**Background**

Children and school classes build vehicles and machines from toy construction bricks, and run them from small controller boards. They need a geared DC motor that builds straight into the bricks, without glue or adapters, and turns wheels, beams and gears endlessly both ways.

The maker supplies small drives to toy and kit brands. It has moulding, stamping, turning, winding and assembly lines and a toolroom, and buys from the usual suppliers of wire, connectors, springs, bearings, fasteners, motors and electronics.

**Goals**

- On 4.8 V, give 70 rpm and 49 mN m at the axle, either way.
- Work as before after the axle has been blocked for a minute at full voltage, or forced round by hand.
- Bear 5 N sideways at the axle's tip, and 20 N along the axle, in or out, as wheels are changed.
- Reach a controller 200 mm away, by a lead that bears a 20 N pull.
- Last 20 hours of play in short spells, mostly lightly loaded.

**Constraints**

- 100,000 a year. This is a cheap product: cost comes before refinement.
- Take up no more than 40 × 16 mm of the brick grid and 28.8 mm of height, axle not counted. Weigh at most 15 g with the lead.
- Join bricks above, below and at the sides. Grid 8 mm, brick height 9.6 mm, studs 4.8 mm across and 1.8 mm high, side pins 4.8 mm, centred 5.8 mm above a brick's underside.
- The axle is the standard cross, 4.8 mm over the tips with 1.8 mm arms. It stands upright on a half step of the grid and fully grips a wheel 4 mm thick.
- The controller has two 0.64 mm square pins at 2.54 mm pitch, and gives a reversible 4.8 V at up to 1 A.
- Used indoors at 5 to 35 °C, damp summers included, by children from eight. EN 71-1 and EN 62115 apply, and the case must not open without a tool.

## Design

**What a blocked axle asks for**

The axle's rating is small: 49 mN m at 70 rpm is 0.36 W. The bought motor, 10 × 8 × 12 mm, runs at 12,800 rpm on 4.8 V and stalls at 2.1 mN m. Gearing of 12,800 / 70 = 183 : 1 would give 70 rpm only running light: four spur meshes at about 90% each pass on 66%, the motor would have to give 49 / (183 × 0.66) = 0.41 mN m, and the axle would drop to about 56 rpm. So the gearing is 117 : 1. The motor then gives 49 / (117 × 0.66) = 0.63 mN m, and the axle turns at 12,800 × (1 − 0.63 / 2.1) / 117 = 77 rpm, less about 3 for the fuse.

That reserve is the problem. With the axle blocked, the stalled motor would put 2.1 × 117 × 0.66 = 162 mN m on it, over three times the rating, and turn 4.8 V × 0.7 A = 3.4 W into heat. Something between them has to let go.

**Choices**

| Question | Taken | Rejected, and why |
|---|---|---|
| Motor | upright, spur gears | On its side with a worm: at 35% efficiency it needs 1.2 mN m, 57% of stall |
| Gear axes | two pins, gears alternating | One axis per gear in a row: centres add up to 22.9 mm, and the room is 21.5 mm long |
| Overload | spring hooks that jump | Metal gears alone: the motor still makes 3.4 W. Friction disc: its torque triples between greased (0.1) and dry (0.3) |
| Clutch's place | third gear | On the axle: 2.7 times the torque in the same diameter |
| Case | three parts, stacked | Two halves split lengthwise: the seam would cut the axle's bearing and the seat of the pin under it |

**Folding 117 : 1 into a brick**

The output stands at x = 4 mm from the middle, a half step of the grid. The second pin is 6.06 mm away, and the motor 4.74 mm from that.

| Mesh | Teeth | Module, mm | Face, mm | Driven gear at rating |
|---|---|---|---|---|
| 1 | 9 : 38 | 0.2 | 0.8 | 3,030 rpm, 2.4 mN m |
| 2 | 14 : 34 | 0.25 | 1.0 | 1,250 rpm, 5.3 mN m |
| 3 | 10 : 38 | 0.25 | 3.7 | 330 rpm, 18 mN m |
| 4 | 10 : 30 | 0.3 | 2.9 | 109 rpm, 49 mN m |

Speeds are for a light load. The last teeth carry 49 / 4.5 = 11 N, so with a form factor near 0.3 their roots see 11 / (2.9 × 0.3 × 0.3) = 42 MPa. Acetal bears that in short spells, not for hundreds of hours.

**A clutch inside the third gear**

The third wheel is a cup with ten square teeth inside. Its pinion stands on a foot with four spring arms, whose hooks catch 0.2 mm behind those teeth. Each direction pulls two opposite arms; the other two ride over on ramps. I set it to let go at 21 mN m, about 56 mN m at the axle. Dry, the clutch holds a third more, but the last mesh and the axle's bearing also lose more, so I expect 61 there. The pulled arms then see about 34 MPa. These are estimates to be tested.

While it slips, the motor gives 0.73 mN m and draws about 0.27 A. In its 6.9 ohm winding that is 0.5 W.

If the gears themselves jam, the clutch can't help, and 3.4 W in a closed toy can burn a child. So the motor comes with a resettable fuse of about half an ohm, soldered to one tag and taped to the can, where heat helps to trip it. Such fuses carry about half as much at 85 °C as at 23 °C. I take one for 0.5 A: it should still pass the slip current after a blocked minute, which warms the can by under 20 K. On a stall it may not open when the can nears 80 °C: it surely trips only at twice its holding current, 0.54 A there, and the hot winding draws no more.

**Leaning on the axle**

The axle fills the top of its own axis, so the pin below it can be held only at its foot. It carries about 14 N from the last mesh at slip, 5 N from the second gear, and 6.6 N when 5 N at the axle's tip levers over the boss. The first two partly oppose each other, so 25 N, 6.2 mm above the pin's shoulder, covers all three. In the 1.3 mm shank this gives 155 N mm / 0.216 mm³ = 720 MPa; hardened bearing steel yields above 1,700. But the shoulder is drawn sharp, which can double the stress: it needs a 0.1 mm round and a fatigue sum. The 2 mm foot sits 5.4 mm deep, which keeps the pressure at the seat's rim to about 28 MPa. ABS yields near 40, but the press fit's pressure has yet to be added; if that is too much, the foot must be thicker. Ribs tie the seat to the walls.

A push on the axle lands on the pin's tip: 20 N on 0.95 mm² is 21 MPa; acetal yields near 60. A pull bears on a 6.2 mm ring under the boss. Neither reaches the gears.

The other pin is held at both ends, so 1 mm is enough: 20 N amid its 10 mm span gives 50 / 0.098 = 510 MPa.

**Fine teeth in damp rooms**

Nylon fills the fine teeth and thin hubs of the first two gears, but can swell by 0.8%. In the first mesh, wheel tip and pinion root add up to 4.68 mm, which grows by 0.037 mm; 0.06 mm is free. The first two meshes also have thinner teeth. Clutch and output are acetal, which hardly changes with damp.

**Materials and processes**

At 100,000 a year every plastic piece is moulded.

| Piece | Material | Process, and what it asks |
|---|---|---|
| Middle case | ABS | moulded; two slides for the pin holes |
| Bottom cover, gear cover | ABS | moulded; straight pull, 0.5° draft on the walls |
| Output shaft, clutch wheel | acetal | moulded; three gates in wells under the wheel |
| Clutch pinion | acetal | moulded; flats keep the gate's scar off the cup |
| First and second gear | PA6 | moulded; three gates in wells |
| Motor pinion | PA6 | moulded; gated in a hub below the teeth |
| Gear pin | 100Cr6 | cut from wire, knurled, hardened, ground |
| Output pin | 100Cr6 | headed, knurled, hardened, ground |

In zinc, the case's roughly 5.5 g would become 35 g and break the mass limit.

Bought: motor with its fuse, four 1.2 × 20 screws, twin lead, two-way housing and two contacts.

**Holding the lead**

The pair winds three quarters of a turn or more round a ribbed capstan under the deck, is pressed into a fork, and leaves by a notch where a bead squeezes it by a fifth. At a friction of 0.3 the capstan alone cuts 20 N to about 5 N at the solder. The plug fits either way round, which only reverses the motor.

**Stacking order**

1. Press both pins into the middle case.
2. Press the pinion on the motor and solder on the lead, plug fitted: red to the bare tag, black to the fuse.
3. Push the motor in from below; crush ribs hold it. Wind and clip the lead.
4. Grease and drop on the first gear, second gear, assembled clutch and output shaft.
5. Fit the gear cover, then the bottom cover, whose pips clamp the motor.
6. Drive four screws from below; test speed, current and slip both ways.

The same screws open it for repair.

**Check against the brief**

| Target | Verdict |
|---|---|
| 70 rpm, 4.8 V | Not shown: 77 − 3 = 74 rpm at full torque, 109 running light, but the 90% per mesh is a guess and 88% would leave just 70. To be measured; if short, the motor needs a faster winding |
| 49 mN m | Met only at the nominal 56 mN m slip. A catch 0.03 mm short loses 15% and slips at 48, a miss, so the catch must be deeper, and each motor is tested |
| Blocked or forced axle | To be tested; under 20 K of warming expected in the minute, about 50 K if it lasts; the clutch's own heat is still to be worked out |
| 5 N sideways, 20 N along | 20 N met by calculation; 5 N open until the output pin's shoulder and seat are worked out; creep of the ABS seat to be tested |
| Lead 200 mm, 20 N | Length met, with over 200 mm outside the case, plug included; pull to be tested, on the fuse's solder too |
| 20 hours | To be tested |
| 40 × 16 × 28.8 mm | Met exactly, with nothing left for tolerance until the case shrinks, apart from the lead, which leaves sideways |
| 15 g | Met by estimate, 12.4 g |
| Brick joints | Met in size, but for studs of 4.88 mm, which the buyer has yet to agree to; grip to be tested |
| Cross axle, 4 mm wheel | Met: 4.5 mm at full section |
| Controller, 1 A | Met stalled, at 0.7 A. Reversed at full speed, it briefly takes 9.2 V / 7.4 ohm = 1.2 A, so the controller must pause first |
| Damp | Not shown: swelling takes 0.027 of the first mesh's 0.036 mm flank play, which leaves 0.01 for tolerances. The nylon gears need thinner teeth, or acetal; 5 to 35 °C to be tested |
| EN 71-1, EN 62115 | To be tested; screws close the case |
| Low cost | Not costed |

Weak spots still open: hours of slipping, or days under full load, will lower the clutch's setting, which the deeper catch must allow for. Long slipping in a warm room may also trip the fuse, until it cools. One thing I don't accept untested: if the gears jam, only the fuse keeps 3.4 W from burning a child. It must carry the slip current of 0.27 A but trip on a stall, whose 0.7 A falls as the winding heats. Its rating is an estimate, and must be tested with the gears jammed before release for tooling. If it fails, a thermal cut-out must replace it. Two motors side by side have no gap between them: the middle case and bottom cover must lose 0.1 mm a side, and the boss 0.1 mm of its height. The wall between each ear's socket and slot is only 0.73 mm at its lower edge, and has yet to prove that it fills; if not, the slot must narrow.

design.py (build123d, millimetres) builds the pieces and their assembly, and ends with product, the parts list, where each made piece names the folder of its shop programs. Its other words: bodies: what moves as one, the first standing still; joins: how the copies of a body hold; joints: a tree, each at 0 in the pose drawn; couples: gears, screws, belts and cables; cables: drawn only; order: each copy with the way it comes from, and how far; show: about six seconds of the product at work; yearly: how many are made in a year; spec: the ratings, loads, sizes and flows of such a product; drives: what moves each axis; tools: tool points with their payload.

FILE: design.py
"""Brick-compatible geared DC motor: 4.8 V, 70 rpm, 49 mN m, with a slipping clutch in the third gear."""

from math import acos, atan2, cos, degrees, pi, radians, sin, sqrt, tan

from build123d import *


# Toy brick standard: grid, studs, pin holes and cross axle
PITCH, STEP, BRICK_PLAY = 8, 9.6, 0.1
STUD_D, STUD_H, STUD_BORE, STUD_BORE_DEPTH = 4.8, 1.8, 3.2, 2.3
PIN_HOLE_D, PIN_HOLE_Z, MOUTH_D, MOUTH_DEPTH = 4.8, 5.8, 6.2, 0.8
AXLE_D, AXLE_ARM, AXLE_OUT, AXLE_TIP_R = 4.8, 1.8, 5.6, 0.5
# Toy brick standard: sockets and the underside of a 2 x 3 brick
SOCKET_DEPTH, RECESS_DEPTH, TUBE_D, TUBE_DRAFT = 2.2, 2, 6.5, 2
RECESS_SIZE = (2 * PITCH + STUD_D, PITCH + STUD_D)
# Toy brick standard: studs are moulded oversize, and fine ribs stand proud in the sockets and the recess, so that both grip
STUD_OVERSIZE, STUD_RIB_D, STUD_RIB_H = 0.08, 0.5, 0.02

# Case: three parts, each one brick high
LENGTH, BODY_L, BODY_W, STUD_SPAN = 5 * PITCH, 3 * PITCH, 2 * PITCH, 4 * PITCH
DRAFT, PLATE, CORNER_R, EDGE_R, EDGE_BREAK = 0.5, 1.2, 0.4, 0.3, 0.12
PANEL_W, RIB_W, POST_R, COVER_RIB_DRAFT = 14, 1.1, 1.6, 1.5
SLOT_W, SLOT_X = 1.6, 12.8
COVER_H, BOSS_D, LOBE_D = 6.4, 12, 6.4
TICK_W, TICK_DEPTH, TICK_FROM = 0.3, 0.1, 2.9
FIELD_SIZE, FIELD_X, FIELD_DEPTH = (5.4, 14), -8.1, 0.1
DIMPLE_D, DIMPLE_AT, DIMPLE_DEPTH, PIP_D, PIP_H = 1.9, (-3.3, -5.2), 0.25, 0.8, 0.15
RIM_NOTCH_W, LEAD_NOTCH_W = 4, 3.6

# Inside of the case
ROOM_L, ROOM_W, FLOOR_Z, BOSS_WALL, ROOT_R = 21.5, 11.7, 3, 0.95, 0.2
LIP_W, LIP_H, LIP_GAP, LEAD_IN = 0.8, 0.9, 13.5, 0.3
TAB_SIZE, TAB_SPAN, TAB_RIB, TAB_RIB_SPAN = (1.2, 0.9), (16.7, 10.8), (3, 1.35), (18.3, 11.1)

# The lead's strain relief: a capstan, a fork and a bead
CAPSTAN_D, CAPSTAN_Z, FORK_W, FORK_SLOT, FORK_H, GRIP_W, GRIP_H = 6.5, 4, 0.9, 2.5, 1.8, 0.7, 0.25

# Thread-forming case screws, in the corners of the underside
SCREW_SPAN = RECESS_SIZE
SCREW_D, SCREW_L, SCREW_PITCH, HEAD_D, HEAD_H, CROSS_W = 1.2, 20, 0.4, 1.9, 0.5, 0.3
WELL_D, WELL_DEPTH, CLEAR_D, PILOT_D, PILOT_DEPTH = 2, 2.3, 1.3, 0.95, 4
BOTTOM_WAIST_Z, MIDDLE_WAIST_Z = STEP - LEAD_IN, STEP / 2

# Gear train, (module, pinion teeth, wheel teeth) from the motor on: 116.9 to 1, so 12800 rpm give 109 running light, and over 70 at full torque
MESHES = [(0.2, 9, 38), (0.25, 14, 34), (0.25, 10, 38), (0.3, 10, 30)]
PRESSURE_ANGLE, PINION_SHIFT, WHEEL_SHIFT, PINION_ADDENDUM, WHEEL_ADDENDUM = 20, 0.35, -0.15, 0.9, 1
# Each mesh's (dedendum, height of the root's round, thinning) in modules. The first two leave room for their nylon wheels to swell.
# In these and in the last, which is loaded most, the round runs into the flank without a notch
TOOTH_FORMS = [(1.3, 0.55, 0.09), (1.3, 0.55, 0.09), (1.2, 0.25, 0.03), (1.25, 0.55, 0.03)]
CENTRES = [module * ((pinion + wheel) / 2 + PINION_SHIFT + WHEEL_SHIFT) for module, pinion, wheel in MESHES]
RATIOS = [wheel / pinion for _, pinion, wheel in MESHES]

# The three upright axes: output, lay pin under the lobe, and motor
OUTPUT_AT, LOBE_ANGLE, SHAFT_ANGLE = Vector(PITCH / 2, 0), 171, 20
LAY_AT = OUTPUT_AT + Vector(CENTRES[3], 0).rotate(Axis.Z, LOBE_ANGLE)
MOTOR_AT = Vector(LAY_AT.X - sqrt(CENTRES[0] ** 2 - LAY_AT.Y**2), 0)

# Gear stack, with heights over the underside; however the two stacks float, neighbouring wheels stay 0.25 apart
COVER_Z, BOSS_Z, DECK_Z, LAY_TOP_Z = 2 * STEP, 3 * STEP, 16.9, 27.3
CEILING_Z, END_PLAY, TOP_PLAY = BOSS_Z - PLATE, 0.05, 0.15
FACES, WHEEL_GAPS = [0.8, 1, 3.7, 2.9], [0.5, 0.45, 0.6, 0.45]
WHEEL_Z = [DECK_Z + sum(WHEEL_GAPS[:mesh + 1]) + sum(FACES[:mesh]) for mesh in range(4)]
# Each wheel's three pin gates tear off in wells, at these radii
GATE_RADII, GATE_D, GATE_WELL_D, GATE_WELL_DEPTH, GATE_PIP_H = [2, 2.4, 3.85, 3.45], 0.5, 1, 0.2, 0.1

# The lay pin is held at both ends; the output pin stands free, on a thick foot
PIN_D, PIN_L, LAY_PIN_Z = 1, 12.3, 15.9
OUTPUT_PIN_D, OUTPUT_PIN_L, PIN_FOOT_D, PIN_FOOT_L = 1.3, 14.3, 2, 5.5
OUTPUT_PIN_Z = WHEEL_Z[1] - END_PLAY - PIN_FOOT_L
PIN_CHAMFER, PIN_GRIP, PIN_PLAY, PIN_MOUTH, SEAT_FLOOR = 0.1, 0.015, 0.04, 0.15, 0.8
LAY_SEAT_Z, OUTPUT_SEAT_Z = WHEEL_Z[0] - END_PLAY, WHEEL_Z[1] - END_PLAY - PIN_CHAMFER
LAY_BOSS_D, OUTPUT_BOSS_D, DECK_RIB_W, PIN_SEAT_D, GEAR_RELIEF_R = 2.6, 3.7, 1, 2.1, 5.2

# Output shaft
JOURNAL_D, JOURNAL_PLAY, COLLAR_H = 4.9, 0.1, 0.6
THRUST_D, GROOVE_D, GROOVE_DEPTH = 6.2, (3.3, 5.5), 1.6
SHAFT_BORE_DEPTH = OUTPUT_PIN_Z + OUTPUT_PIN_L - WHEEL_Z[3]

# Clutch: greased, it lets go at 21 mN m either way, which is 56 mN m at the output (61 dry), with 34 MPa in the pulled arms
CUP_D, CREST_D, CUP_FLOOR, CUP_MOUTH, CUP_TEETH, TOOTH_ANGLE = 7.6, 7, 0.7, 0.3, 10, 7
SPIGOT_D, SPIGOT_H, SPIGOT_PLAY = 1.9, 1.2, 0.02
FOOT_D, HUB_D, CATCH_H, RAMP_BULGE, TOE_ANGLE, HOOK_R, GATE_FLAT = 6.8, 2.9, 0.2, 0.07, 87, 0.1, 0.1
HOOK_ANGLE = 2 * 360 / CUP_TEETH + TOOTH_ANGLE / 2
# An arm's inner edge from the hub to the toe, as (radius, angle): tapered for an even stress, with ejector pads half way and under the hook
ARM_BACK = [(HUB_D / 2, 45), (1.65, 22), (2.1, 12), (2.5, 12.5), (2.8, 35), (2.75, 42), (2.58, 50), (2.9, 58), (3.05, 67), (2.8, 79), (2.85, TOE_ANGLE)]
FOOT_Z = WHEEL_Z[2] + CUP_FLOOR + 2 * END_PLAY
FOOT_H = WHEEL_Z[2] + FACES[2] - FOOT_Z

# Flat-sided brushed motor, size M10, its seats and its pinion
MOTOR_D, MOTOR_FLATS, MOTOR_L, CAP_L, MOTOR_Z = 10, 8, 12, 1.5, DECK_Z - PLATE
BUSH_D, BUSH_H, REAR_BUSH_H, SPINDLE_D, SPINDLE_OUT, SPINDLE_PLAY = 3, 0.7, 0.5, 1, 2.6, 0.04
ARMATURE_D, ARMATURE_L, COMMUTATOR_D, AIR_GAP, CAN_END = 6, 7, 2, 0.2, 0.6
TAG_T, TAG_W, TAG_L, TAG_EYE, TAG_SPAN, TAG_Z = 0.2, 1.3, 1.5, 0.6, 5, CAP_L / 2 - MOTOR_L
# The resettable fuse, with the tape under it, stands on the can's flat; its lower end overlaps a tag
FUSE_SIZE, FUSE_END = (0.9, 1.2, 2), 0.3
FUSE_Z = TAG_Z + TAG_W / 2 - FUSE_END
MOTOR_RING_D, MOTOR_RIB_L, MOTOR_PLAY = 5.4, 2, 0.15
CRUSH_D, CRUSH_L, CRUSH_LEAD, CRUSH_SPAN, RIB_CRUSH, PIP_CRUSH = 0.7, 3, 1, 4, 0.04, 0.15
PINION_HUB_D, PINION_HUB_H, PINION_FACE, PINION_Z = 2.5, 0.4, 1.85, 16.55

# Twin lead, wound in a flat hank, and its two-way socket housing for 0.64 square pins at 2.54 pitch
WIRE_D = 1.3
TWIST_AT, TWIST_HEADING, TWIST_RISE = (2.7, 14, 8.5), 54, -7
HANK_AT, HANK_HEADING, HANK_RISE, HANK_ROLL = (8.7, 14.7, 10.4), 78, 5, 52
HANK_TURNS, HANK_R, HANK_STRAIGHT, HANK_PITCH = 3, 4.6, 15, 2.7
PLUG_AT, PLUG_HEADING, PLUG_RISE = (14.5, 33.5, 1.2), 62, 20
PLUG_L, PLUG_PITCH, PLUG_H, PLUG_BAND, PLUG_WAIST_L, PLUG_WAIST_DEPTH = 14, 2.54, 2.5, 3.7, 8, 0.1
WINDOW_L, WINDOW_W, LATCH_L, LATCH_W = 1.7, 1.6, 4.2, 1.1
PLUG_CAVITY, PLUG_NOSE, PLUG_ENTRY, BARB_L, BARB_H = 1.8, 0.7, 1, 1.5, 0.4
CONTACT_W, CONTACT_L, HEADER_PIN = 1.7, 11.5, 0.64

UP = (Align.CENTER, Align.CENTER, Align.MIN)
DOWN = (Align.CENTER, Align.CENTER, Align.MAX)
FORWARD = (Align.MIN, Align.CENTER, Align.CENTER)
BACK = (Align.MAX, Align.CENTER, Align.CENTER)


def level(z):
    return Plane.XY.offset(z)


def polar(radius, angle):
    return radius * cos(radians(angle)), radius * sin(radians(angle))


def edges_at(part, z):
    return part.edges().filter_by(Plane.XY).filter_by_position(Axis.Z, z - 0.01, z + 0.01)


def rims_at(part, z, diameter):
    return edges_at(part, z).filter_by(GeomType.CIRCLE).filter_by(lambda edge: abs(2 * edge.radius - diameter) < 0.005)


def top_rim(part):
    return part.faces().sort_by(Axis.Z)[-1].outer_wire().edges()


def drafted(sketch, amount, taper=DRAFT, floor_r=0.0):
    """An extrusion that narrows away from its sketch; with a negative taper, a pocket that widens from its floor."""
    z = sketch.center().Z
    with BuildPart() as prism:
        extrude(sketch, amount)
        draft(prism.faces().filter_by(Plane.XY, reverse=True), level(z), taper if amount > 0 else -taper)
        if floor_r:
            fillet(edges_at(prism, z), floor_r)
    return prism.part


def screw_hole(waist_z):
    """A clearance hole, drafted both ways from the waist where its two core pins meet."""
    flare = tan(radians(1.2 * DRAFT))
    with BuildPart() as hole:
        with Locations((0, 0, waist_z)):
            Cone(CLEAR_D / 2 + flare * waist_z, CLEAR_D / 2, waist_z, align=DOWN)
            Cone(CLEAR_D / 2, CLEAR_D / 2 + flare * (STEP - waist_z), STEP - waist_z, align=UP)
    return hole.part


def rib_outline(play=0.0):
    """The four round-nosed ribs of the long sides, as two bars across the body."""
    with BuildSketch() as outline:
        with GridLocations(PITCH, 0, 2, 1):
            RectangleRounded(RIB_W, BODY_W - 2 * play, CORNER_R)
    return outline.sketch


def wall_outline(play=0.0, ribs=True):
    """The body's section: sunk panels between four corner posts and the ribs."""
    with BuildSketch() as outline:
        RectangleRounded(BODY_L - 2 * play, BODY_W - 2 * play, CORNER_R)
        Rectangle(SCREW_SPAN[0], BODY_W, mode=Mode.SUBTRACT)
        Rectangle(SCREW_SPAN[0], PANEL_W)
        with GridLocations(*SCREW_SPAN, 2, 2):
            Circle(POST_R - play)
        if ribs:
            add(rib_outline(play))
    return outline.sketch


def room_outline(inset=0.0):
    """The room inside the walls, with the screw posts in its corners."""
    with BuildSketch() as outline:
        Rectangle(ROOM_L - 2 * inset, ROOM_W - 2 * inset)
        with GridLocations(*SCREW_SPAN, 2, 2):
            Circle(POST_R + inset, mode=Mode.SUBTRACT)
        fillet(outline.vertices(), CORNER_R)
    return outline.sketch


def boss_outline(inset=0.0):
    """The round boss over the output gear, and its lobe over the lay pin."""
    with BuildSketch() as outline:
        with Locations(OUTPUT_AT):
            Circle(BOSS_D / 2 - inset)
        with Locations(LAY_AT):
            Circle(LOBE_D / 2 - inset)
    return outline.sketch


def motor_outline(grow=0.0):
    with BuildSketch() as outline:
        Circle(MOTOR_D / 2 + grow)
        Rectangle(MOTOR_FLATS + 2 * grow, 2 * MOTOR_D, mode=Mode.INTERSECT)
    return outline.sketch


def teeth_outline(module, teeth, shift, addendum, dedendum, round_h, thinning):
    """Involute teeth with round roots; the first tooth points along +x."""
    pitch_r, pressure = module * teeth / 2, radians(PRESSURE_ANGLE)
    base_r = pitch_r * cos(pressure)
    tip_r, root_r = pitch_r + module * (addendum + shift), pitch_r - module * (dedendum - shift)
    foot_r = root_r + module * round_h
    start_r = max(base_r, foot_r)

    def half_angle(radius):
        roll = acos(min(base_r / radius, 1))
        return degrees((pi / 2 + 2 * shift * tan(pressure) - thinning) / teeth + tan(pressure) - pressure - tan(roll) + roll)

    step, foot, tip = 360 / teeth, half_angle(start_r), half_angle(tip_r)
    with BuildLine() as tooth:
        for side in (-1, 1):
            ThreePointArc(*[polar(r, side * half_angle(r)) for r in (start_r, (start_r + tip_r) / 2, tip_r)])
            if start_r > foot_r:
                Line(polar(foot_r, side * foot), polar(start_r, side * foot))
        Line(polar(tip_r, -tip), polar(tip_r, tip))
        ThreePointArc(polar(foot_r, foot), polar(root_r, step / 2), polar(foot_r, step - foot))
    with BuildSketch() as outline:
        with BuildLine():
            add([edge.rotate(Axis.Z, k * step) for k in range(teeth) for edge in tooth.edges()])
        make_face()
    return outline.sketch


def pinion_outline(mesh):
    module, teeth, _ = MESHES[mesh]
    return teeth_outline(module, teeth, PINION_SHIFT, PINION_ADDENDUM, *TOOTH_FORMS[mesh])


def wheel_outline(mesh):
    module, _, teeth = MESHES[mesh]
    return teeth_outline(module, teeth, WHEEL_SHIFT, WHEEL_ADDENDUM, *TOOTH_FORMS[mesh])


def gate_wells(mesh):
    """Three wells in a wheel's underside keep the stubs of its gates below the face."""
    with BuildPart() as wells:
        with PolarLocations(GATE_RADII[mesh], 3):
            Cylinder(GATE_WELL_D / 2, GATE_WELL_DEPTH, align=UP)
        with Locations((0, 0, GATE_WELL_DEPTH)), PolarLocations(GATE_RADII[mesh], 3):
            Cylinder(GATE_D / 2, GATE_PIP_H, align=DOWN, mode=Mode.SUBTRACT)
    return wells.part


def foot_outline():
    """Two spokes, each with two mirrored spring arms. An arm ends in a hook that faces its spoke, with a ramp behind it."""
    foot_r, hook_r = FOOT_D / 2, CREST_D / 2 + CATCH_H
    with BuildSketch() as foot:
        with BuildLine():
            rim = CenterArc((0, 0), foot_r, 0, HOOK_ANGLE)
            hook = Line(rim @ 1, polar(hook_r, HOOK_ANGLE))
            ramp = SagittaArc(hook @ 1, polar(foot_r, TOE_ANGLE), -RAMP_BULGE)
            hub = CenterArc((0, 0), HUB_D / 2, 90, ARM_BACK[0][1] - 90)
            back = Spline([polar(*point) for point in ARM_BACK], tangents=[hub % 1, polar(1, TOE_ANGLE + 90)], tangent_scalars=[1, 1])
            Line(ramp @ 1, back @ 1)
            Polyline(hub @ 0, (0, 0), rim @ 0)
        make_face()
        fillet(foot.vertices().sort_by_distance(rim @ 1)[0], HOOK_R)
        mirror(about=Plane.XZ)
        mirror(about=Plane.YZ)
        # Flats keep the gate's scar off the cup's teeth
        Rectangle(FOOT_D - 2 * GATE_FLAT, 2 * FOOT_D, mode=Mode.INTERSECT)
    return foot.sketch


def cup_outline():
    """The room in the clutch wheel, with narrow square teeth standing into it."""
    with BuildSketch() as cup:
        Circle(CUP_D / 2)
        with PolarLocations(0, CUP_TEETH):
            Polygon((0, 0), polar(CUP_D, -TOOTH_ANGLE / 2), polar(CUP_D, TOOTH_ANGLE / 2), align=None, mode=Mode.SUBTRACT)
        Circle(CREST_D / 2)
    return cup.sketch


def make_bottom_cover():
    """Brick underside, lower walls, the motor's seat and the lead's notch."""
    hole = screw_hole(BOTTOM_WAIST_Z)
    with BuildPart() as cover:
        with BuildSketch():
            RectangleRounded(BODY_L, BODY_W, CORNER_R)
        extrude(amount=PLATE)
        fillet(edges_at(cover, 0), EDGE_R)
        add(drafted(level(PLATE) * wall_outline(), STEP - PLATE))
        chamfer(top_rim(cover), EDGE_BREAK)
        add(drafted(level(FLOOR_Z) * room_outline(), STEP - FLOOR_Z, -DRAFT, EDGE_R), mode=Mode.SUBTRACT)

        # Underside of a 2 x 3 brick: its walls and two tubes grip six studs
        with BuildSketch():
            Rectangle(*RECESS_SIZE)
            with GridLocations(PITCH, 0, 2, 1):
                Circle(TUBE_D / 2, mode=Mode.SUBTRACT)
        extrude(amount=RECESS_DEPTH, mode=Mode.SUBTRACT)
        # The tubes' bores narrow from the mouth, so that their walls fill
        with BuildSketch():
            with GridLocations(PITCH, 0, 2, 1):
                Circle(STUD_D / 2)
        extrude(amount=RECESS_DEPTH, taper=TUBE_DRAFT, mode=Mode.SUBTRACT)
        fillet(edges_at(cover, RECESS_DEPTH), ROOT_R)
        # A rib on the wall beside each stud presses it against a tube
        rib_span = [size + STUD_RIB_D - 2 * STUD_RIB_H for size in RECESS_SIZE]
        with BuildSketch():
            with GridLocations(PITCH, rib_span[1], 3, 2):
                Circle(STUD_RIB_D / 2)
            with GridLocations(rib_span[0], PITCH, 2, 2):
                Circle(STUD_RIB_D / 2)
        extrude(amount=RECESS_DEPTH)

        # Four ribs beside the posts end in tabs that locate the middle case
        with BuildSketch(level(FLOOR_Z)):
            with GridLocations(*TAB_RIB_SPAN, 2, 2):
                RectangleRounded(*TAB_RIB, EDGE_R)
        extrude(amount=STEP - FLOOR_Z, taper=DRAFT)
        with BuildSketch(level(STEP)):
            with GridLocations(*TAB_SPAN, 2, 2):
                RectangleRounded(*TAB_SIZE, EDGE_R)
        extrude(amount=LIP_H)
        chamfer(edges_at(cover, STEP + LIP_H), PIN_MOUTH)

        # A ring backs the motor's cap; three pips on it stand into the cap, and crush as the screws are tightened
        with BuildSketch(level(FLOOR_Z)):
            with Locations(MOTOR_AT):
                Circle(MOTOR_RING_D / 2)
                Circle((BUSH_D + LEAD_IN) / 2, mode=Mode.SUBTRACT)
        extrude(amount=MOTOR_Z - MOTOR_L - MOTOR_PLAY - FLOOR_Z)
        fillet(rims_at(cover, FLOOR_Z, MOTOR_RING_D) + rims_at(cover, FLOOR_Z, BUSH_D + LEAD_IN), EDGE_R)
        with Locations((MOTOR_AT.X, MOTOR_AT.Y, MOTOR_Z - MOTOR_L + PIP_CRUSH)), PolarLocations((MOTOR_RING_D + BUSH_D + LEAD_IN) / 4, 3):
            Cone(CRUSH_D / 2, CRUSH_D / 8, MOTOR_PLAY + PIP_CRUSH, align=DOWN)

        # The lead leaves by a notch at the seam, where a bead squeezes it by a fifth, and may run down through the rim
        with Locations((0, (PANEL_W + ROOM_W) / 4, STEP)):
            Box(LEAD_NOTCH_W, 2 * PLATE, WIRE_D, align=DOWN, mode=Mode.SUBTRACT)
            with Locations((0, 0, -WIRE_D)):
                Box(LEAD_NOTCH_W, GRIP_W, GRIP_H, align=UP)
        with Locations((0, PANEL_W / 2, 0)):
            Box(RIM_NOTCH_W, 2 * PLATE, PLATE, align=UP, mode=Mode.SUBTRACT)

        # Screw wells and clearance holes
        with GridLocations(*SCREW_SPAN, 2, 2):
            Cylinder(WELL_D / 2, WELL_DEPTH, align=UP, mode=Mode.SUBTRACT)
            add(hole, mode=Mode.SUBTRACT)
    return cover.part


def make_middle_case():
    """The split ears with their studs, sockets and pin holes; between them, the gear deck and the motor's pocket."""
    under, deck, motor_face = STEP - PLATE, DECK_Z - STEP, MOTOR_Z - STEP
    hole = screw_hole(MIDDLE_WAIST_Z)
    with BuildPart() as case:
        with BuildSketch(level(under)) as plan:
            RectangleRounded(LENGTH, BODY_W, CORNER_R)
            with GridLocations(LENGTH, 0, 2, 1):
                Rectangle(LENGTH - 2 * SLOT_X, SLOT_W, mode=Mode.SUBTRACT)
        extrude(amount=PLATE)
        fillet(top_rim(case), EDGE_BREAK)
        with BuildSketch(level(under), mode=Mode.PRIVATE) as walls:
            add(plan.sketch_local)
            Rectangle(SCREW_SPAN[0], BODY_W, mode=Mode.SUBTRACT)
            add(wall_outline())
        add(drafted(walls.sketch, -under))

        # The room under the deck; the end wall and a partition key the motor by its flats, and two ribs grip its rounds
        flats, rounds = MOTOR_FLATS + MOTOR_PLAY, MOTOR_D - 2 * RIB_CRUSH
        with BuildSketch(level(motor_face), mode=Mode.PRIVATE) as room:
            add(room_outline())
            with Locations(MOTOR_AT):
                with Locations(((flats + PLATE) / 2, 0)):
                    Rectangle(PLATE, ROOM_W, mode=Mode.SUBTRACT)
                with GridLocations(0, rounds + MOTOR_RIB_L, 1, 2):
                    Rectangle(PLATE, MOTOR_RIB_L, mode=Mode.SUBTRACT)
            fillet(room.vertices().filter_by(lambda v: abs(abs(v.Y) - ROOM_W / 2) < 0.01 and abs(v.X) < PITCH), EDGE_R)
        motor_pocket, wire_room = room.sketch.faces().sort_by(Axis.X)
        add(drafted(motor_pocket, -motor_face, -DRAFT, ROOT_R), mode=Mode.SUBTRACT)
        add(drafted(wire_room, -motor_face, -DRAFT, ROOT_R), mode=Mode.SUBTRACT)
        add(drafted(Pos(MOTOR_AT) * motor_outline(LEAD_IN), LEAD_IN, 45), mode=Mode.SUBTRACT)

        # The deck is sunk; a lip at each end of it locates the gear cover
        extrude(level(deck) * room_outline(), STEP - deck, mode=Mode.SUBTRACT)
        with BuildPart(mode=Mode.PRIVATE) as lip:
            with BuildSketch(level(deck)):
                add(room_outline())
                add(room_outline(LIP_W), mode=Mode.SUBTRACT)
            extrude(amount=STEP + LIP_H - deck)
            chamfer(top_rim(lip), LEAD_IN)
            with Locations(((LAY_AT.X + OUTPUT_AT.X) / 2, 0, deck)):
                Box(LIP_GAP, BODY_W, STEP, align=UP, mode=Mode.SUBTRACT)
        add(lip.part)

        # The motor is a push fit: four crush ribs grip its flats, and three in the deck centre its front bush
        with Locations((MOTOR_AT.X, MOTOR_AT.Y, motor_face - CRUSH_L)), GridLocations(MOTOR_FLATS + CRUSH_D - 2 * RIB_CRUSH, CRUSH_SPAN, 2, 2):
            Cylinder(CRUSH_D / 2, CRUSH_L, align=UP)
            Cone(CRUSH_D / 8, CRUSH_D / 2, CRUSH_LEAD, align=DOWN)
        with BuildSketch(level(motor_face)):
            with Locations(MOTOR_AT):
                Circle((BUSH_D + MOTOR_PLAY) / 2)
                with PolarLocations((BUSH_D + CRUSH_D) / 2 - RIB_CRUSH, 3):
                    Circle(CRUSH_D / 2, mode=Mode.SUBTRACT)
        extrude(amount=PLATE, mode=Mode.SUBTRACT)
        with Locations((MOTOR_AT.X, MOTOR_AT.Y, motor_face)):
            Cone(BUSH_D / 2 + MOTOR_PLAY, BUSH_D / 2 - MOTOR_PLAY, 2 * MOTOR_PLAY, align=UP, mode=Mode.SUBTRACT)

        # Under the deck, the output pin's boss is tied to all four walls by ribs, which take the axle's loads
        with BuildSketch(level(motor_face), mode=Mode.PRIVATE) as brace:
            with Locations(OUTPUT_AT):
                Circle(OUTPUT_BOSS_D / 2 + ROOT_R)
                Rectangle(DECK_RIB_W, ROOM_W + PLATE)
            with Locations((MOTOR_AT.X + (flats + PLATE) / 2, 0)):
                Rectangle((ROOM_L - flats) / 2 - MOTOR_AT.X, DECK_RIB_W, align=FORWARD[:2])
        add(drafted(brace.sketch, OUTPUT_PIN_Z - SEAT_FLOOR - MOTOR_Z))

        # The ribs run on down as a capstan. The lead is wound round it and pressed into a fork, where it stays while the case is shut
        with BuildSketch(level(motor_face), mode=Mode.PRIVATE) as capstan:
            with Locations(OUTPUT_AT):
                SlotOverall(CAPSTAN_D, DECK_RIB_W)
                SlotOverall(CAPSTAN_D, DECK_RIB_W, rotation=90)
        add(drafted(capstan.sketch, CAPSTAN_Z - MOTOR_Z))
        with BuildPart(mode=Mode.PRIVATE) as fork:
            with Locations((0, (ROOM_W - FORK_W) / 2, 0)), GridLocations(FORK_SLOT + FORK_W, 0, 2, 1):
                Box(FORK_W, FORK_W, FORK_H, align=DOWN)
            chamfer(edges_at(fork, -FORK_H), LEAD_IN)
            with BuildSketch():
                with Locations((0, ROOM_W / 2)), GridLocations(FORK_SLOT + FORK_W, 0, 2, 1):
                    Rectangle(FORK_W, 2 * FORK_W)
            extrude(amount=motor_face, taper=-DRAFT)
        add(fork.part)

        # On the deck, two bosses seat the pins; the lay pin's carries the first gear
        for axis, boss_d, seat_z, foot_d, pin_z in ((LAY_AT, LAY_BOSS_D, LAY_SEAT_Z, PIN_D, LAY_PIN_Z), (OUTPUT_AT, OUTPUT_BOSS_D, OUTPUT_SEAT_Z, PIN_FOOT_D, OUTPUT_PIN_Z)):
            with Locations((axis.X, axis.Y, seat_z - STEP)):
                Cylinder(boss_d / 2, seat_z - DECK_Z, align=DOWN)
                CounterSinkHole((foot_d - PIN_GRIP) / 2, foot_d / 2 + PIN_MOUTH, seat_z - pin_z, 90)

        # Toy brick standard: hollow studs above, square sockets below, counterbored pin holes across
        with Locations((0, 0, STEP + STUD_H)), GridLocations(STUD_SPAN, PITCH, 2, 2):
            Cylinder((STUD_D + STUD_OVERSIZE) / 2, STUD_H, align=DOWN)
            Hole(STUD_BORE / 2, STUD_BORE_DEPTH)
        fillet(edges_at(case, STEP + STUD_H), EDGE_BREAK)
        with GridLocations(STUD_SPAN, PITCH, 2, 2):
            Box(STUD_D, STUD_D, SOCKET_DEPTH, align=UP, mode=Mode.SUBTRACT)
        fillet(edges_at(case, SOCKET_DEPTH), ROOT_R)
        with GridLocations(STUD_SPAN, PITCH, 2, 2), PolarLocations((STUD_D + STUD_RIB_D) / 2 - STUD_RIB_H, 4):
            Cylinder(STUD_RIB_D / 2, SOCKET_DEPTH, align=UP)
        for side in (-1, 1):
            with Locations(Plane((0, side * BODY_W / 2, PIN_HOLE_Z), (1, 0, 0), (0, side, 0))), GridLocations(STUD_SPAN, 0, 2, 1):
                CounterBoreHole(PIN_HOLE_D / 2, MOUTH_D / 2, MOUTH_DEPTH, BODY_W / 2)

        # Clearance holes of the screws
        with GridLocations(*SCREW_SPAN, 2, 2):
            add(hole, mode=Mode.SUBTRACT)
    return case.part


def make_gear_cover():
    """The top with its boss and lobe; it carries the shaft's journal and the lay pin's head."""
    under, ceiling = COVER_H - PLATE, CEILING_Z - COVER_Z
    with BuildPart() as cover:
        with BuildSketch(level(under)):
            RectangleRounded(BODY_L - 2 * BRICK_PLAY, BODY_W - 2 * BRICK_PLAY, CORNER_R)
        extrude(amount=PLATE)
        fillet(top_rim(cover), EDGE_R)
        add(drafted(level(under) * wall_outline(BRICK_PLAY, ribs=False), -under))
        add([drafted(level(under) * bar, -under, COVER_RIB_DRAFT) for bar in rib_outline(BRICK_PLAY).faces()])

        # Sunk name field, and a dimple with a pip in it
        with Locations((FIELD_X, 0, COVER_H)):
            Box(*FIELD_SIZE, FIELD_DEPTH, align=DOWN, mode=Mode.SUBTRACT)
        with Locations((*DIMPLE_AT, COVER_H)):
            Cone(DIMPLE_D / 2 - DIMPLE_DEPTH, DIMPLE_D / 2, DIMPLE_DEPTH, align=DOWN, mode=Mode.SUBTRACT)
        with Locations((*DIMPLE_AT, COVER_H - DIMPLE_DEPTH)):
            Cone(PIP_D / 2, PIP_D / 2 - PIP_H, PIP_H, align=UP)

        # Boss and lobe, with three ticks a quarter turn apart
        add(drafted(level(COVER_H) * boss_outline(), STEP - COVER_H, 2 * DRAFT))
        fillet(top_rim(cover), CORNER_R)
        with Locations((OUTPUT_AT.X, OUTPUT_AT.Y, STEP)), PolarLocations(TICK_FROM, 3, -90, 270):
            Box(BOSS_D / 2 - TICK_FROM, TICK_W, TICK_DEPTH, align=(Align.MIN, Align.CENTER, Align.MAX), mode=Mode.SUBTRACT)

        # Gear room, eased beside the clutch wheel, and the room in the boss
        with BuildSketch(level(under), mode=Mode.PRIVATE) as room:
            add(room_outline())
            with Locations(LAY_AT):
                Circle(GEAR_RELIEF_R)
        add(drafted(room.sketch, -under, -DRAFT, ROOT_R), mode=Mode.SUBTRACT)
        add(drafted(level(ceiling) * boss_outline(BOSS_WALL), under - ceiling, -DRAFT, ROOT_R), mode=Mode.SUBTRACT)

        # Seat of the lay pin, bearing of the shaft, and pilot holes of the screws
        seat_z = LAY_TOP_Z + END_PLAY - COVER_Z
        with Locations((LAY_AT.X, LAY_AT.Y, seat_z)):
            Cylinder(PIN_SEAT_D / 2, ceiling - seat_z, align=UP)
            Cylinder((PIN_D + PIN_PLAY) / 2, LAY_PIN_Z + PIN_L + TOP_PLAY - COVER_Z - seat_z, align=UP, mode=Mode.SUBTRACT)
        with Locations((OUTPUT_AT.X, OUTPUT_AT.Y, ceiling)):
            Cylinder((JOURNAL_D + JOURNAL_PLAY) / 2, PLATE, align=UP, mode=Mode.SUBTRACT)
        with GridLocations(*SCREW_SPAN, 2, 2):
            Cylinder(PILOT_D / 2, PILOT_DEPTH, align=UP, mode=Mode.SUBTRACT)
        mouths = rims_at(cover, seat_z, PIN_D + PIN_PLAY) + rims_at(cover, ceiling, JOURNAL_D + JOURNAL_PLAY) + rims_at(cover, 0, PILOT_D)
        chamfer(mouths, PIN_MOUTH)
    return cover.part


def make_output_shaft():
    """Cross axle, journal and the last wheel, moulded as one."""
    ring_z, collar_z, tip_z = (z - WHEEL_Z[3] for z in (CEILING_Z - TOP_PLAY, BOSS_Z + COLLAR_H, BOSS_Z + AXLE_OUT))
    with BuildPart() as shaft:
        # Toy brick standard: cross axle with round flanks and a rounded tip
        with BuildSketch(level(collar_z)) as cross:
            Rectangle(JOURNAL_D, AXLE_ARM)
            Rectangle(AXLE_ARM, JOURNAL_D)
            fillet(cross.vertices().sort_by_distance((0, 0, 0))[:4], EDGE_R)
        extrude(amount=tip_z - collar_z)
        with BuildSketch(Plane.XZ) as envelope:
            Rectangle(AXLE_D / 2, tip_z, align=Align.MIN)
            fillet(envelope.vertices().group_by(Axis.Y)[-1].sort_by(Axis.X)[-1], AXLE_TIP_R)
        revolve(axis=Axis.Z, mode=Mode.INTERSECT)
        Cylinder(JOURNAL_D / 2, collar_z, align=UP)

        # The wheel, cored from below; its ring bears under the boss when the axle is pulled
        extrude(wheel_outline(3), FACES[3])
        Cylinder(THRUST_D / 2, ring_z, align=UP)
        fillet(rims_at(shaft, ring_z, JOURNAL_D), ROOT_R)
        with BuildSketch():
            Circle(GROOVE_D[1] / 2)
            Circle(GROOVE_D[0] / 2, mode=Mode.SUBTRACT)
        extrude(amount=GROOVE_DEPTH, mode=Mode.SUBTRACT)
        fillet(edges_at(shaft, GROOVE_DEPTH), CORNER_R)
        add(gate_wells(3), mode=Mode.SUBTRACT)

        # Blind bore: the output pin is the shaft's lower bearing, and its tip takes a push on the axle, which the gears never feel
        Cylinder((OUTPUT_PIN_D + PIN_PLAY) / 2, SHAFT_BORE_DEPTH, align=UP, mode=Mode.SUBTRACT)
        chamfer(rims_at(shaft, 0, OUTPUT_PIN_D + PIN_PLAY), PIN_MOUTH)
    return shaft.part


def make_clutch_pinion():
    # The third gear's pinion, on a foot with four spring arms
    with BuildPart() as pinion:
        # Either way of turning pulls two opposite arms, which bend clear of the cup's teeth at a torque that friction hardly changes.
        # The other two rest meanwhile, and ride over on their ramps afterwards. Between slips, and without load, no arm is bent.
        extrude(foot_outline(), FOOT_H)
        extrude(level(FOOT_H) * pinion_outline(3), LAY_TOP_Z - FOOT_Z - FOOT_H)
        Hole((PIN_D + PIN_PLAY) / 2)

        # A socket centres the cup on the foot, and its floor keeps the arms off the cup's
        socket_depth = SPIGOT_H - END_PLAY
        Cylinder((SPIGOT_D + SPIGOT_PLAY) / 2, socket_depth, align=UP, mode=Mode.SUBTRACT)
        chamfer(rims_at(pinion, 0, SPIGOT_D + SPIGOT_PLAY) + rims_at(pinion, socket_depth, PIN_D + PIN_PLAY), PIN_CHAMFER)
    return pinion.part


def make_clutch_wheel():
    # The third gear's wheel: a cup with the clutch's teeth, and a spigot that gives it a long bore
    with BuildPart() as wheel:
        extrude(wheel_outline(2), FACES[2])
        extrude(level(CUP_FLOOR) * cup_outline(), FACES[2], mode=Mode.SUBTRACT)
        Cylinder(SPIGOT_D / 2, CUP_FLOOR + SPIGOT_H, align=UP)
        chamfer(rims_at(wheel, CUP_FLOOR + SPIGOT_H, SPIGOT_D), PIN_CHAMFER)

        # The mouth is wider than the hooks, and cams them in where they land on a tooth
        with Locations((0, 0, FACES[2])):
            Cone(CUP_D / 2 - CUP_MOUTH - PIN_CHAMFER, CUP_D / 2 + PIN_CHAMFER, CUP_MOUTH + 2 * PIN_CHAMFER, align=DOWN, mode=Mode.SUBTRACT)
        Hole((PIN_D + PIN_PLAY) / 2)
        chamfer(rims_at(wheel, 0, PIN_D + PIN_PLAY), PIN_MOUTH)
        add(gate_wells(2), mode=Mode.SUBTRACT)
    return wheel.part


def compound_gear(mesh, pin_d, top_z):
    # The wheel of one mesh under the pinion of the next, running on a steel pin
    with BuildPart() as gear:
        extrude(wheel_outline(mesh), FACES[mesh])
        extrude(level(FACES[mesh]) * pinion_outline(mesh + 1), top_z - WHEEL_Z[mesh] - FACES[mesh])
        Hole((pin_d + PIN_PLAY) / 2)
        chamfer(rims_at(gear, 0, pin_d + PIN_PLAY), PIN_MOUTH)
        add(gate_wells(mesh), mode=Mode.SUBTRACT)
    return gear.part


def make_first_gear():
    return compound_gear(0, PIN_D, WHEEL_Z[2] - END_PLAY)


def make_second_gear():
    return compound_gear(1, OUTPUT_PIN_D, WHEEL_Z[3] - 2 * END_PLAY)


def make_motor_pinion():
    # Teeth on a low hub that stays clear of the first wheel, pressed on the motor's knurled spindle until its blind bore bottoms
    with BuildPart() as pinion:
        Cylinder(PINION_HUB_D / 2, PINION_HUB_H, align=UP)
        extrude(level(PINION_HUB_H) * pinion_outline(0), PINION_FACE)
        Cylinder((SPINDLE_D - PIN_GRIP) / 2, MOTOR_Z + SPINDLE_OUT - PINION_Z, align=UP, mode=Mode.SUBTRACT)
        chamfer(rims_at(pinion, 0, SPINDLE_D - PIN_GRIP), PIN_MOUTH)
    return pinion.part


def make_gear_pin():
    # Hardened and ground, with a knurled foot that is pressed into the deck
    with BuildPart() as pin:
        Cylinder(PIN_D / 2, PIN_L, align=UP)
        chamfer(pin.edges().filter_by(GeomType.CIRCLE), PIN_CHAMFER)
    return pin.part


def make_output_pin():
    # Hardened and ground; its knurled foot fills the deep seat, and its shoulder carries the second gear
    with BuildPart() as pin:
        Cylinder(PIN_FOOT_D / 2, PIN_FOOT_L, align=UP)
        Cylinder(OUTPUT_PIN_D / 2, OUTPUT_PIN_L, align=UP)
        chamfer(edges_at(pin, 0) + edges_at(pin, OUTPUT_PIN_L), PIN_CHAMFER)
    return pin.part


def make_motor_can():
    # Steel can with its magnets and front bush; z = 0 is the front face
    with BuildPart() as can:
        extrude(motor_outline(), CAP_L - MOTOR_L)
        fillet(top_rim(can), CORNER_R)
        Cylinder(BUSH_D / 2, BUSH_H, align=UP)
        with Locations((0, 0, -CAN_END)):
            Cylinder(ARMATURE_D / 2 + AIR_GAP, MOTOR_L, align=DOWN, mode=Mode.SUBTRACT)
        Hole((SPINDLE_D + SPINDLE_PLAY) / 2)
    return can.part


def make_motor_cap():
    # Brush cap with the rear bush and two solder tags on one flat
    with BuildPart() as cap:
        extrude(level(-MOTOR_L) * motor_outline(), CAP_L)
        with Locations((0, 0, -MOTOR_L)):
            Cylinder(BUSH_D / 2, REAR_BUSH_H, align=DOWN)
            Cylinder((SPINDLE_D + SPINDLE_PLAY) / 2, CAP_L, align=UP, mode=Mode.SUBTRACT)
        with BuildSketch(Plane.XZ.offset(TAG_SPAN / 2), Plane.XZ.offset(-TAG_SPAN / 2)):
            with Locations((MOTOR_FLATS / 2, TAG_Z)):
                Rectangle(TAG_L, TAG_W, align=FORWARD[:2])
                with Locations((TAG_L - TAG_W / 2, 0)):
                    Circle(TAG_EYE / 2, mode=Mode.SUBTRACT)
        extrude(amount=TAG_T / 2, both=True)
        # The fuse is soldered to the black wire's tag, and lies against the can to feel its heat
        with Locations((MOTOR_FLATS / 2, -TAG_SPAN / 2, FUSE_Z)):
            Box(*FUSE_SIZE, align=(Align.MIN, Align.MIN, Align.MIN))
    return cap.part


def make_motor_rotor():
    # Spindle, armature and commutator
    with BuildPart() as rotor:
        with Locations((0, 0, SPINDLE_OUT)):
            Cylinder(SPINDLE_D / 2, SPINDLE_OUT + MOTOR_L - END_PLAY, align=DOWN)
        chamfer(rotor.edges().filter_by(GeomType.CIRCLE), PIN_CHAMFER)
        with Locations((0, 0, -CAN_END - 2 * END_PLAY)):
            Cylinder(ARMATURE_D / 2, ARMATURE_L, align=DOWN)
            Cylinder(COMMUTATOR_D / 2, MOTOR_L - CAP_L - CAN_END - 4 * END_PLAY, align=DOWN)
    return rotor.part


def make_screw():
    # Thread-forming micro screw with a cross-recessed pan head
    with BuildPart() as screw:
        Cylinder(SCREW_D / 2, SCREW_L, align=DOWN)
        chamfer(edges_at(screw, -SCREW_L), LEAD_IN)
        Cylinder(HEAD_D / 2, HEAD_H, align=UP)
        fillet(top_rim(screw), EDGE_R)
        with BuildSketch(level(HEAD_H)):
            Rectangle(SCREW_D, CROSS_W)
            Rectangle(CROSS_W, SCREW_D)
        extrude(amount=-HEAD_H * 2 / 3, mode=Mode.SUBTRACT)
    return screw.part


def make_plug():
    """Socket housing along +x from the wires' end, with a window and a latch over each contact."""
    latch_tip, roof = PLUG_L - PLUG_BAND - WINDOW_L, PLUG_CAVITY / 2
    with BuildPart() as plug:
        Box(PLUG_L, 2 * PLUG_PITCH, PLUG_H, align=FORWARD)
        with Locations((PLUG_L - PLUG_BAND, 0, PLUG_H / 2)):
            Box(PLUG_WAIST_L, 2 * PLUG_PITCH, 2 * PLUG_WAIST_DEPTH, align=BACK, mode=Mode.SUBTRACT)
        with GridLocations(0, PLUG_PITCH, 1, 2):
            Box(PLUG_L - PLUG_NOSE, PLUG_CAVITY, PLUG_CAVITY, align=FORWARD, mode=Mode.SUBTRACT)
            Box(PLUG_L, PLUG_ENTRY, PLUG_ENTRY, align=FORWARD, mode=Mode.SUBTRACT)
        chamfer([edge for mouth in plug.faces().sort_by(Axis.X)[-1].inner_wires() for edge in mouth.edges()], LEAD_IN)
        with BuildSketch():
            with GridLocations(0, PLUG_PITCH, 1, 2), Locations((latch_tip - LATCH_L, 0)):
                Rectangle(LATCH_L + WINDOW_L, WINDOW_W, align=FORWARD[:2])
                Rectangle(LATCH_L, LATCH_W, align=FORWARD[:2], mode=Mode.SUBTRACT)
        extrude(amount=PLUG_H, mode=Mode.SUBTRACT)
        with BuildSketch(Plane.XZ.offset(PLUG_PITCH / 2), Plane.XZ.offset(-PLUG_PITCH / 2)):
            Polygon((latch_tip - BARB_L, roof), (latch_tip, roof - BARB_H), (latch_tip, roof), align=None)
        extrude(amount=LATCH_W / 2, both=True)
    return plug.part


def make_contact():
    """Crimp contact: a box for the header pin, an open neck behind it for the latch, and the wire's barrel."""
    front, box_l = PLUG_L - PLUG_NOSE, PLUG_BAND + WINDOW_L - PLUG_NOSE - END_PLAY
    with BuildPart() as contact:
        with Locations((front, 0, 0)):
            Box(CONTACT_L, CONTACT_W, CONTACT_W, align=BACK)
            Box(box_l, HEADER_PIN, HEADER_PIN, align=BACK, mode=Mode.SUBTRACT)
        with Locations((front - box_l, 0, 0)):
            Box(CONTACT_L, WIRE_D, WIRE_D, align=BACK, mode=Mode.SUBTRACT)
            with Locations((0, 0, CONTACT_W / 2)):
                Box(LATCH_L, CONTACT_W, CONTACT_W, align=BACK, mode=Mode.SUBTRACT)
    return contact.part


def pinion_angle(mesh, wheel_angle, wheel_at, pinion_at):
    """The turn of a pinion that puts a gap opposite its wheel's tooth."""
    toward = degrees(atan2(pinion_at.Y - wheel_at.Y, pinion_at.X - wheel_at.X))
    return (toward + 180 - 180 / MESHES[mesh][1] - (wheel_angle - toward) * RATIOS[mesh]) % 360


def on_axis(axis, z, angle=0.0):
    return Location((axis.X, axis.Y, z), (0, 0, angle))


def hinge(name, axis, z):
    return {"name": name, "type": "hinge", "on": "frame", "moves": name, "at": [axis.X, axis.Y, z], "axis": [0, 0, 1]}


def way_point(point, direction, place=Location()):
    frame = Plane(place)
    at = frame.from_local_coords(point)
    return ["frame", list(at), list((frame.from_local_coords(Vector(point) + Vector(direction)) - at).normalized())]


def wire(side):
    """One wire of the 224 mm lead: from its tag or the fuse, round the capstan, out through the notch, round the hank and into its contact."""
    tag_z, exit_z = MOTOR_Z + TAG_Z, STEP - (WIRE_D - GRIP_H) / 2
    tag_heading, first_angle = WRAP_STARTS[side]
    start, slope = (MOTOR_FLATS / 2 + TAG_L - TAG_W / 2, (TAG_SPAN + TAG_T) / 2, TAG_Z), 0
    if side < 0:
        # The black wire starts at the fuse's upper end, and slopes down to the capstan
        start, slope = (MOTOR_FLATS / 2 + FUSE_SIZE[0], (FUSE_SIZE[1] - TAG_SPAN) / 2, FUSE_Z + FUSE_SIZE[2] - FUSE_END), -0.35
    way = [way_point(start, (*polar(1, tag_heading), slope), MOTOR_PLACE)]
    wrap_r, rise = (CAPSTAN_D + WIRE_D) / 2, (exit_z - tag_z - WIRE_D / 2) / 270
    for angle in range(first_angle, -181, -45):
        x, y = polar(wrap_r, angle)
        z = exit_z - rise * (angle + 180) - side * WIRE_D / 2
        way.append(way_point((OUTPUT_AT.X + x, y, z), (y, -x, degrees(rise) * (angle > -180))))
    fork_y, half_twist = ROOM_W / 2 - FORK_W, polar(side * WIRE_D / 2, 45)
    way.append(way_point((half_twist[0], fork_y / 2, exit_z - half_twist[1]), (half_twist[1] / 3, 1, half_twist[0] / 3)))
    way += [way_point((side * WIRE_D / 2, y, exit_z), (0, 1, 0)) for y in (fork_y, BODY_W / 2)]
    way.append(way_point((0, side * WIRE_D / 2, 0), (1, 0, 0), TWIST_PLACE))
    way.append(way_point((HANK_STRAIGHT / 3, side * WIRE_D / 2, -HANK_R), (1, 0, 0), HANK_PLACE))
    for turn in range(HANK_TURNS):
        for centre, angle in ((HANK_STRAIGHT, 0), (HANK_STRAIGHT, 90), (HANK_STRAIGHT, 180), (0, 180), (0, 270), (0, 360)):
            down, along = polar(HANK_R, angle)
            across = side * WIRE_D / 2 - HANK_PITCH * (turn + angle / 360)
            way.append(way_point((centre + along, across, -down), (down, -HANK_PITCH / (2 * pi), along), HANK_PLACE))
    way.append(way_point((-3, side * PLUG_PITCH / 2, 0.8), (1, 0, -0.45), PLUG_PLACE))
    return way + [way_point((x, side * PLUG_PITCH / 2, 0), (1, 0, 0), PLUG_PLACE) for x in (0, LATCH_L)]

THIRD_ANGLE = pinion_angle(3, SHAFT_ANGLE, OUTPUT_AT, LAY_AT)
SECOND_ANGLE = pinion_angle(2, THIRD_ANGLE, LAY_AT, OUTPUT_AT)
FIRST_ANGLE = pinion_angle(1, SECOND_ANGLE, OUTPUT_AT, LAY_AT)
ROTOR_ANGLE = pinion_angle(0, FIRST_ANGLE, LAY_AT, MOTOR_AT)
MOTOR_PLACE = on_axis(MOTOR_AT, MOTOR_Z)
PLUG_PLACE = Pos(PLUG_AT) * Rot(Z=PLUG_HEADING) * Rot(Y=-PLUG_RISE)
TWIST_PLACE = Pos(TWIST_AT) * Rot(Z=TWIST_HEADING) * Rot(Y=-TWIST_RISE) * Rot(X=90 + HANK_ROLL / 2)
HANK_PLACE = Pos(HANK_AT) * Rot(Z=HANK_HEADING) * Rot(Y=-HANK_RISE) * Rot(X=HANK_ROLL)

# The red and the black wire: the heading from its tag or the fuse, and the angle at which it meets the capstan
WRAP_STARTS = {1: (15, 90), -1: (62, 135)}

if __name__ == "__main__":
    screw, contact = make_screw(), make_contact()
    assembly = Compound(children=[
        Location((0, 0, STEP)) * make_middle_case(),  # Middle case-1
        Location((0, 0, 0)) * make_bottom_cover(),  # Bottom cover-1
        Location((0, 0, COVER_Z)) * make_gear_cover(),  # Gear cover-1
        on_axis(LAY_AT, LAY_PIN_Z) * make_gear_pin(),  # Gear pin-1
        on_axis(OUTPUT_AT, OUTPUT_PIN_Z) * make_output_pin(),  # Output pin-1
        MOTOR_PLACE * make_motor_can(),  # Motor can-1
        MOTOR_PLACE * make_motor_cap(),  # Motor cap-1
        MOTOR_PLACE * make_motor_rotor(),  # Motor rotor-1
        on_axis(MOTOR_AT, PINION_Z, ROTOR_ANGLE) * make_motor_pinion(),  # Motor pinion-1
        on_axis(LAY_AT, WHEEL_Z[0], FIRST_ANGLE) * make_first_gear(),  # First gear-1
        on_axis(OUTPUT_AT, WHEEL_Z[1], SECOND_ANGLE) * make_second_gear(),  # Second gear-1
        on_axis(LAY_AT, WHEEL_Z[2], THIRD_ANGLE) * make_clutch_wheel(),  # Clutch wheel-1
        on_axis(LAY_AT, FOOT_Z, THIRD_ANGLE) * make_clutch_pinion(),  # Clutch pinion-1
        on_axis(OUTPUT_AT, WHEEL_Z[3], SHAFT_ANGLE) * make_output_shaft(),  # Output shaft-1
        *[place * Location((0, 0, WELL_DEPTH), (180, 0, 0)) * screw for place in GridLocations(*SCREW_SPAN, 2, 2)],  # Screw
        PLUG_PLACE * make_plug(),  # Plug-1
        *[PLUG_PLACE * Pos(0, side * PLUG_PITCH / 2, 0) * contact for side in (1, -1)],  # Contact
    ])

RED, NYLON = "#d9291c plastic", "#f2eee2 plastic"
MOTOR = "brushed DC motor M10, 10 x 8 x 12, 4.8 V, 12800 rpm, 2.1 mN m and 0.7 A stalled, side tags, knurled spindle, 0.5 A resettable fuse on one tag"
TORQUE, SLIP_TORQUE, RPM = 0.049, 0.056, 70
ABOVE, BELOW = [0, 0, 1], [0, 0, -1]

product = {
    "name": "Brick-compatible geared DC motor",
    "yearly": 100000,
    "pieces": {
        "Middle case": {"folder": "middle_case", "material": "ABS", "finish": RED},
        "Bottom cover": {"folder": "bottom_cover", "material": "ABS", "finish": RED},
        "Gear cover": {"folder": "gear_cover", "material": "ABS", "finish": RED},
        "Output shaft": {"folder": "output_shaft", "material": "acetal (POM)", "finish": "#e6e5ee plastic"},
        "Clutch pinion": {"folder": "clutch_pinion", "material": "acetal (POM)", "finish": "white plastic"},
        "Clutch wheel": {"folder": "clutch_wheel", "material": "acetal (POM)", "finish": "white plastic"},
        "Second gear": {"folder": "second_gear", "material": "PA6", "finish": NYLON},
        "First gear": {"folder": "first_gear", "material": "PA6", "finish": NYLON},
        "Motor pinion": {"folder": "motor_pinion", "material": "PA6", "finish": NYLON},
        "Gear pin": {"folder": "gear_pin", "material": "bearing steel 100Cr6", "finish": "steel"},
        "Output pin": {"folder": "output_pin", "material": "bearing steel 100Cr6", "finish": "steel"},
        "Motor can": {"bought": MOTOR, "material": "steel", "finish": "zinc steel", "grams": 2.2},
        "Motor cap": {"bought": MOTOR, "material": "PA6", "finish": "black plastic", "grams": 0.25},
        "Motor rotor": {"bought": MOTOR, "material": "steel", "finish": "copper", "grams": 1},
        "Screw": {"bought": "thread-forming pan head screw for plastics 1.2 x 20", "material": "steel", "finish": "nickel", "grams": 0.19,
                  "threads": [{"male": True, "d": SCREW_D, "pitch": -SCREW_PITCH, "from": [0, 0, 0], "to": [0, 0, -SCREW_L]}]},
        "Plug": {"bought": "plug: socket housing, 2 way, 2.54 mm pitch", "material": "PA6", "finish": "#26282e plastic", "grams": 0.12},
        "Contact": {"bought": "crimp socket contact for 2.54 mm housings, 3 A", "material": "phosphor bronze", "finish": "brass", "grams": 0.07},
    },
    "bodies": {
        "frame": ["Middle case-1"],
        "output": ["Output shaft-1"],
        # These two turn as one up to the slip torque; above it the hooks jump from tooth to tooth, which isn't listed as a joint
        "third gear": ["Clutch wheel-1", "Clutch pinion-1"],
        "second gear": ["Second gear-1"],
        "first gear": ["First gear-1"],
        "rotor": ["Motor rotor-1", "Motor pinion-1"],
    },
    # The pins' feet and the motor's spindle are knurled, but drawn plain
    "joins": [
        ["Gear pin-1", "Middle case-1", "press"],
        ["Output pin-1", "Middle case-1", "press"],
        ["Motor can-1", "Middle case-1", "press"],
        ["Motor pinion-1", "Motor rotor-1", "press"],
        ["Contact-1", "Plug-1", "snap"],
        ["Contact-2", "Plug-1", "snap"],
    ],
    "joints": [
        hinge("output", OUTPUT_AT, BOSS_Z),
        hinge("third gear", LAY_AT, WHEEL_Z[2]),
        hinge("second gear", OUTPUT_AT, WHEEL_Z[1]),
        hinge("first gear", LAY_AT, WHEEL_Z[0]),
        hinge("rotor", MOTOR_AT, MOTOR_Z),
    ],
    "couples": [
        {"follows": "third gear", "drive": "output", "ratio": -RATIOS[3], "between": ["Clutch pinion-1", "Output shaft-1"]},
        {"follows": "second gear", "drive": "third gear", "ratio": -RATIOS[2], "between": ["Second gear-1", "Clutch wheel-1"]},
        {"follows": "first gear", "drive": "second gear", "ratio": -RATIOS[1], "between": ["First gear-1", "Second gear-1"]},
        {"follows": "rotor", "drive": "first gear", "ratio": -RATIOS[0], "between": ["Motor pinion-1", "First gear-1"]},
    ],
    "drives": [{"joint": "output", "by": ["Motor can-1", "Motor rotor-1"], "rated": TORQUE, "peak": SLIP_TORQUE, "speed": 6 * RPM, "brake": False}],
    "tools": [{"on": "Output shaft-1", "at": [OUTPUT_AT.X, OUTPUT_AT.Y, BOSS_Z + AXLE_OUT], "payload_kg": 0.5}],
    # At 3.3 mN m/A and 0.05 A idle, the slip torque takes 0.27 A: 0.5 W in the 6.9 ohm winding, which in time warms the motor by about 50 K.
    # The motor is the only load: contact 1, red wire, its tag, the brushes, the other tag, the fuse, black wire, contact 2.
    # Wires are 26 AWG (2 A); the contacts bear 3 A.
    # The H-bridge reverses and stops the motor; there is no board, brake, encoder or switch.
    # The bonded pair is drawn as two wires, without the solder at the tags and the crimps in the contacts
    "cables": [
        {"d": WIRE_D, "finish": "#e02a2a plastic", "through": wire(1)},
        {"d": WIRE_D, "finish": "black plastic", "through": wire(-1)},
    ],
    # The lead, with its plug on, is soldered to the motor before that goes in, and is then wound on the capstan and pressed into the fork.
    "order": [
        {"put": ["Middle case-1"]},
        {"put": ["Gear pin-1", "Output pin-1"], "from": ABOVE, "travel": 10},
        {"group": "motor", "steps": [
            {"put": ["Motor can-1", "Motor cap-1", "Motor rotor-1"]},
            {"put": ["Motor pinion-1"], "from": ABOVE, "travel": 6},
        ]},
        {"put": ["@motor"], "from": BELOW, "travel": 15},
        {"put": ["First gear-1"], "from": ABOVE, "travel": 12},
        {"put": ["Second gear-1"], "from": ABOVE, "travel": 12},
        {"group": "clutch", "steps": [
            {"put": ["Clutch wheel-1"]},
            {"put": ["Clutch pinion-1"], "from": ABOVE, "travel": 6},
        ]},
        {"put": ["@clutch"], "from": ABOVE, "travel": 12},
        {"put": ["Output shaft-1"], "from": ABOVE, "travel": 8},
        {"put": ["Gear cover-1"], "from": ABOVE, "travel": 18},
        {"put": ["Bottom cover-1"], "from": BELOW, "travel": 12},
        {"put": ["Screw-1", "Screw-2", "Screw-3", "Screw-4"], "from": BELOW, "travel": 25},
        {"group": "plug", "steps": [
            {"put": ["Plug-1"]},
            {"put": ["Contact-1", "Contact-2"], "from": list(-Plane(PLUG_PLACE).x_dir), "travel": 15},
        ]},
        {"put": ["@plug"], "from": ABOVE, "travel": 20},
    ],
    "show": [
        {"move": {"output": 6 * RPM * 3}, "seconds": 3, "steady": True},
        {"move": {"output": 0}, "seconds": 3, "steady": True},
    ],
    "spec": {"grams": 12.4, "size": [None, None, BOSS_Z + AXLE_OUT], "volts": 4.8, "watts": 1.3, "loads": [{"joint": "output", "newton_metres": TORQUE}]},
}
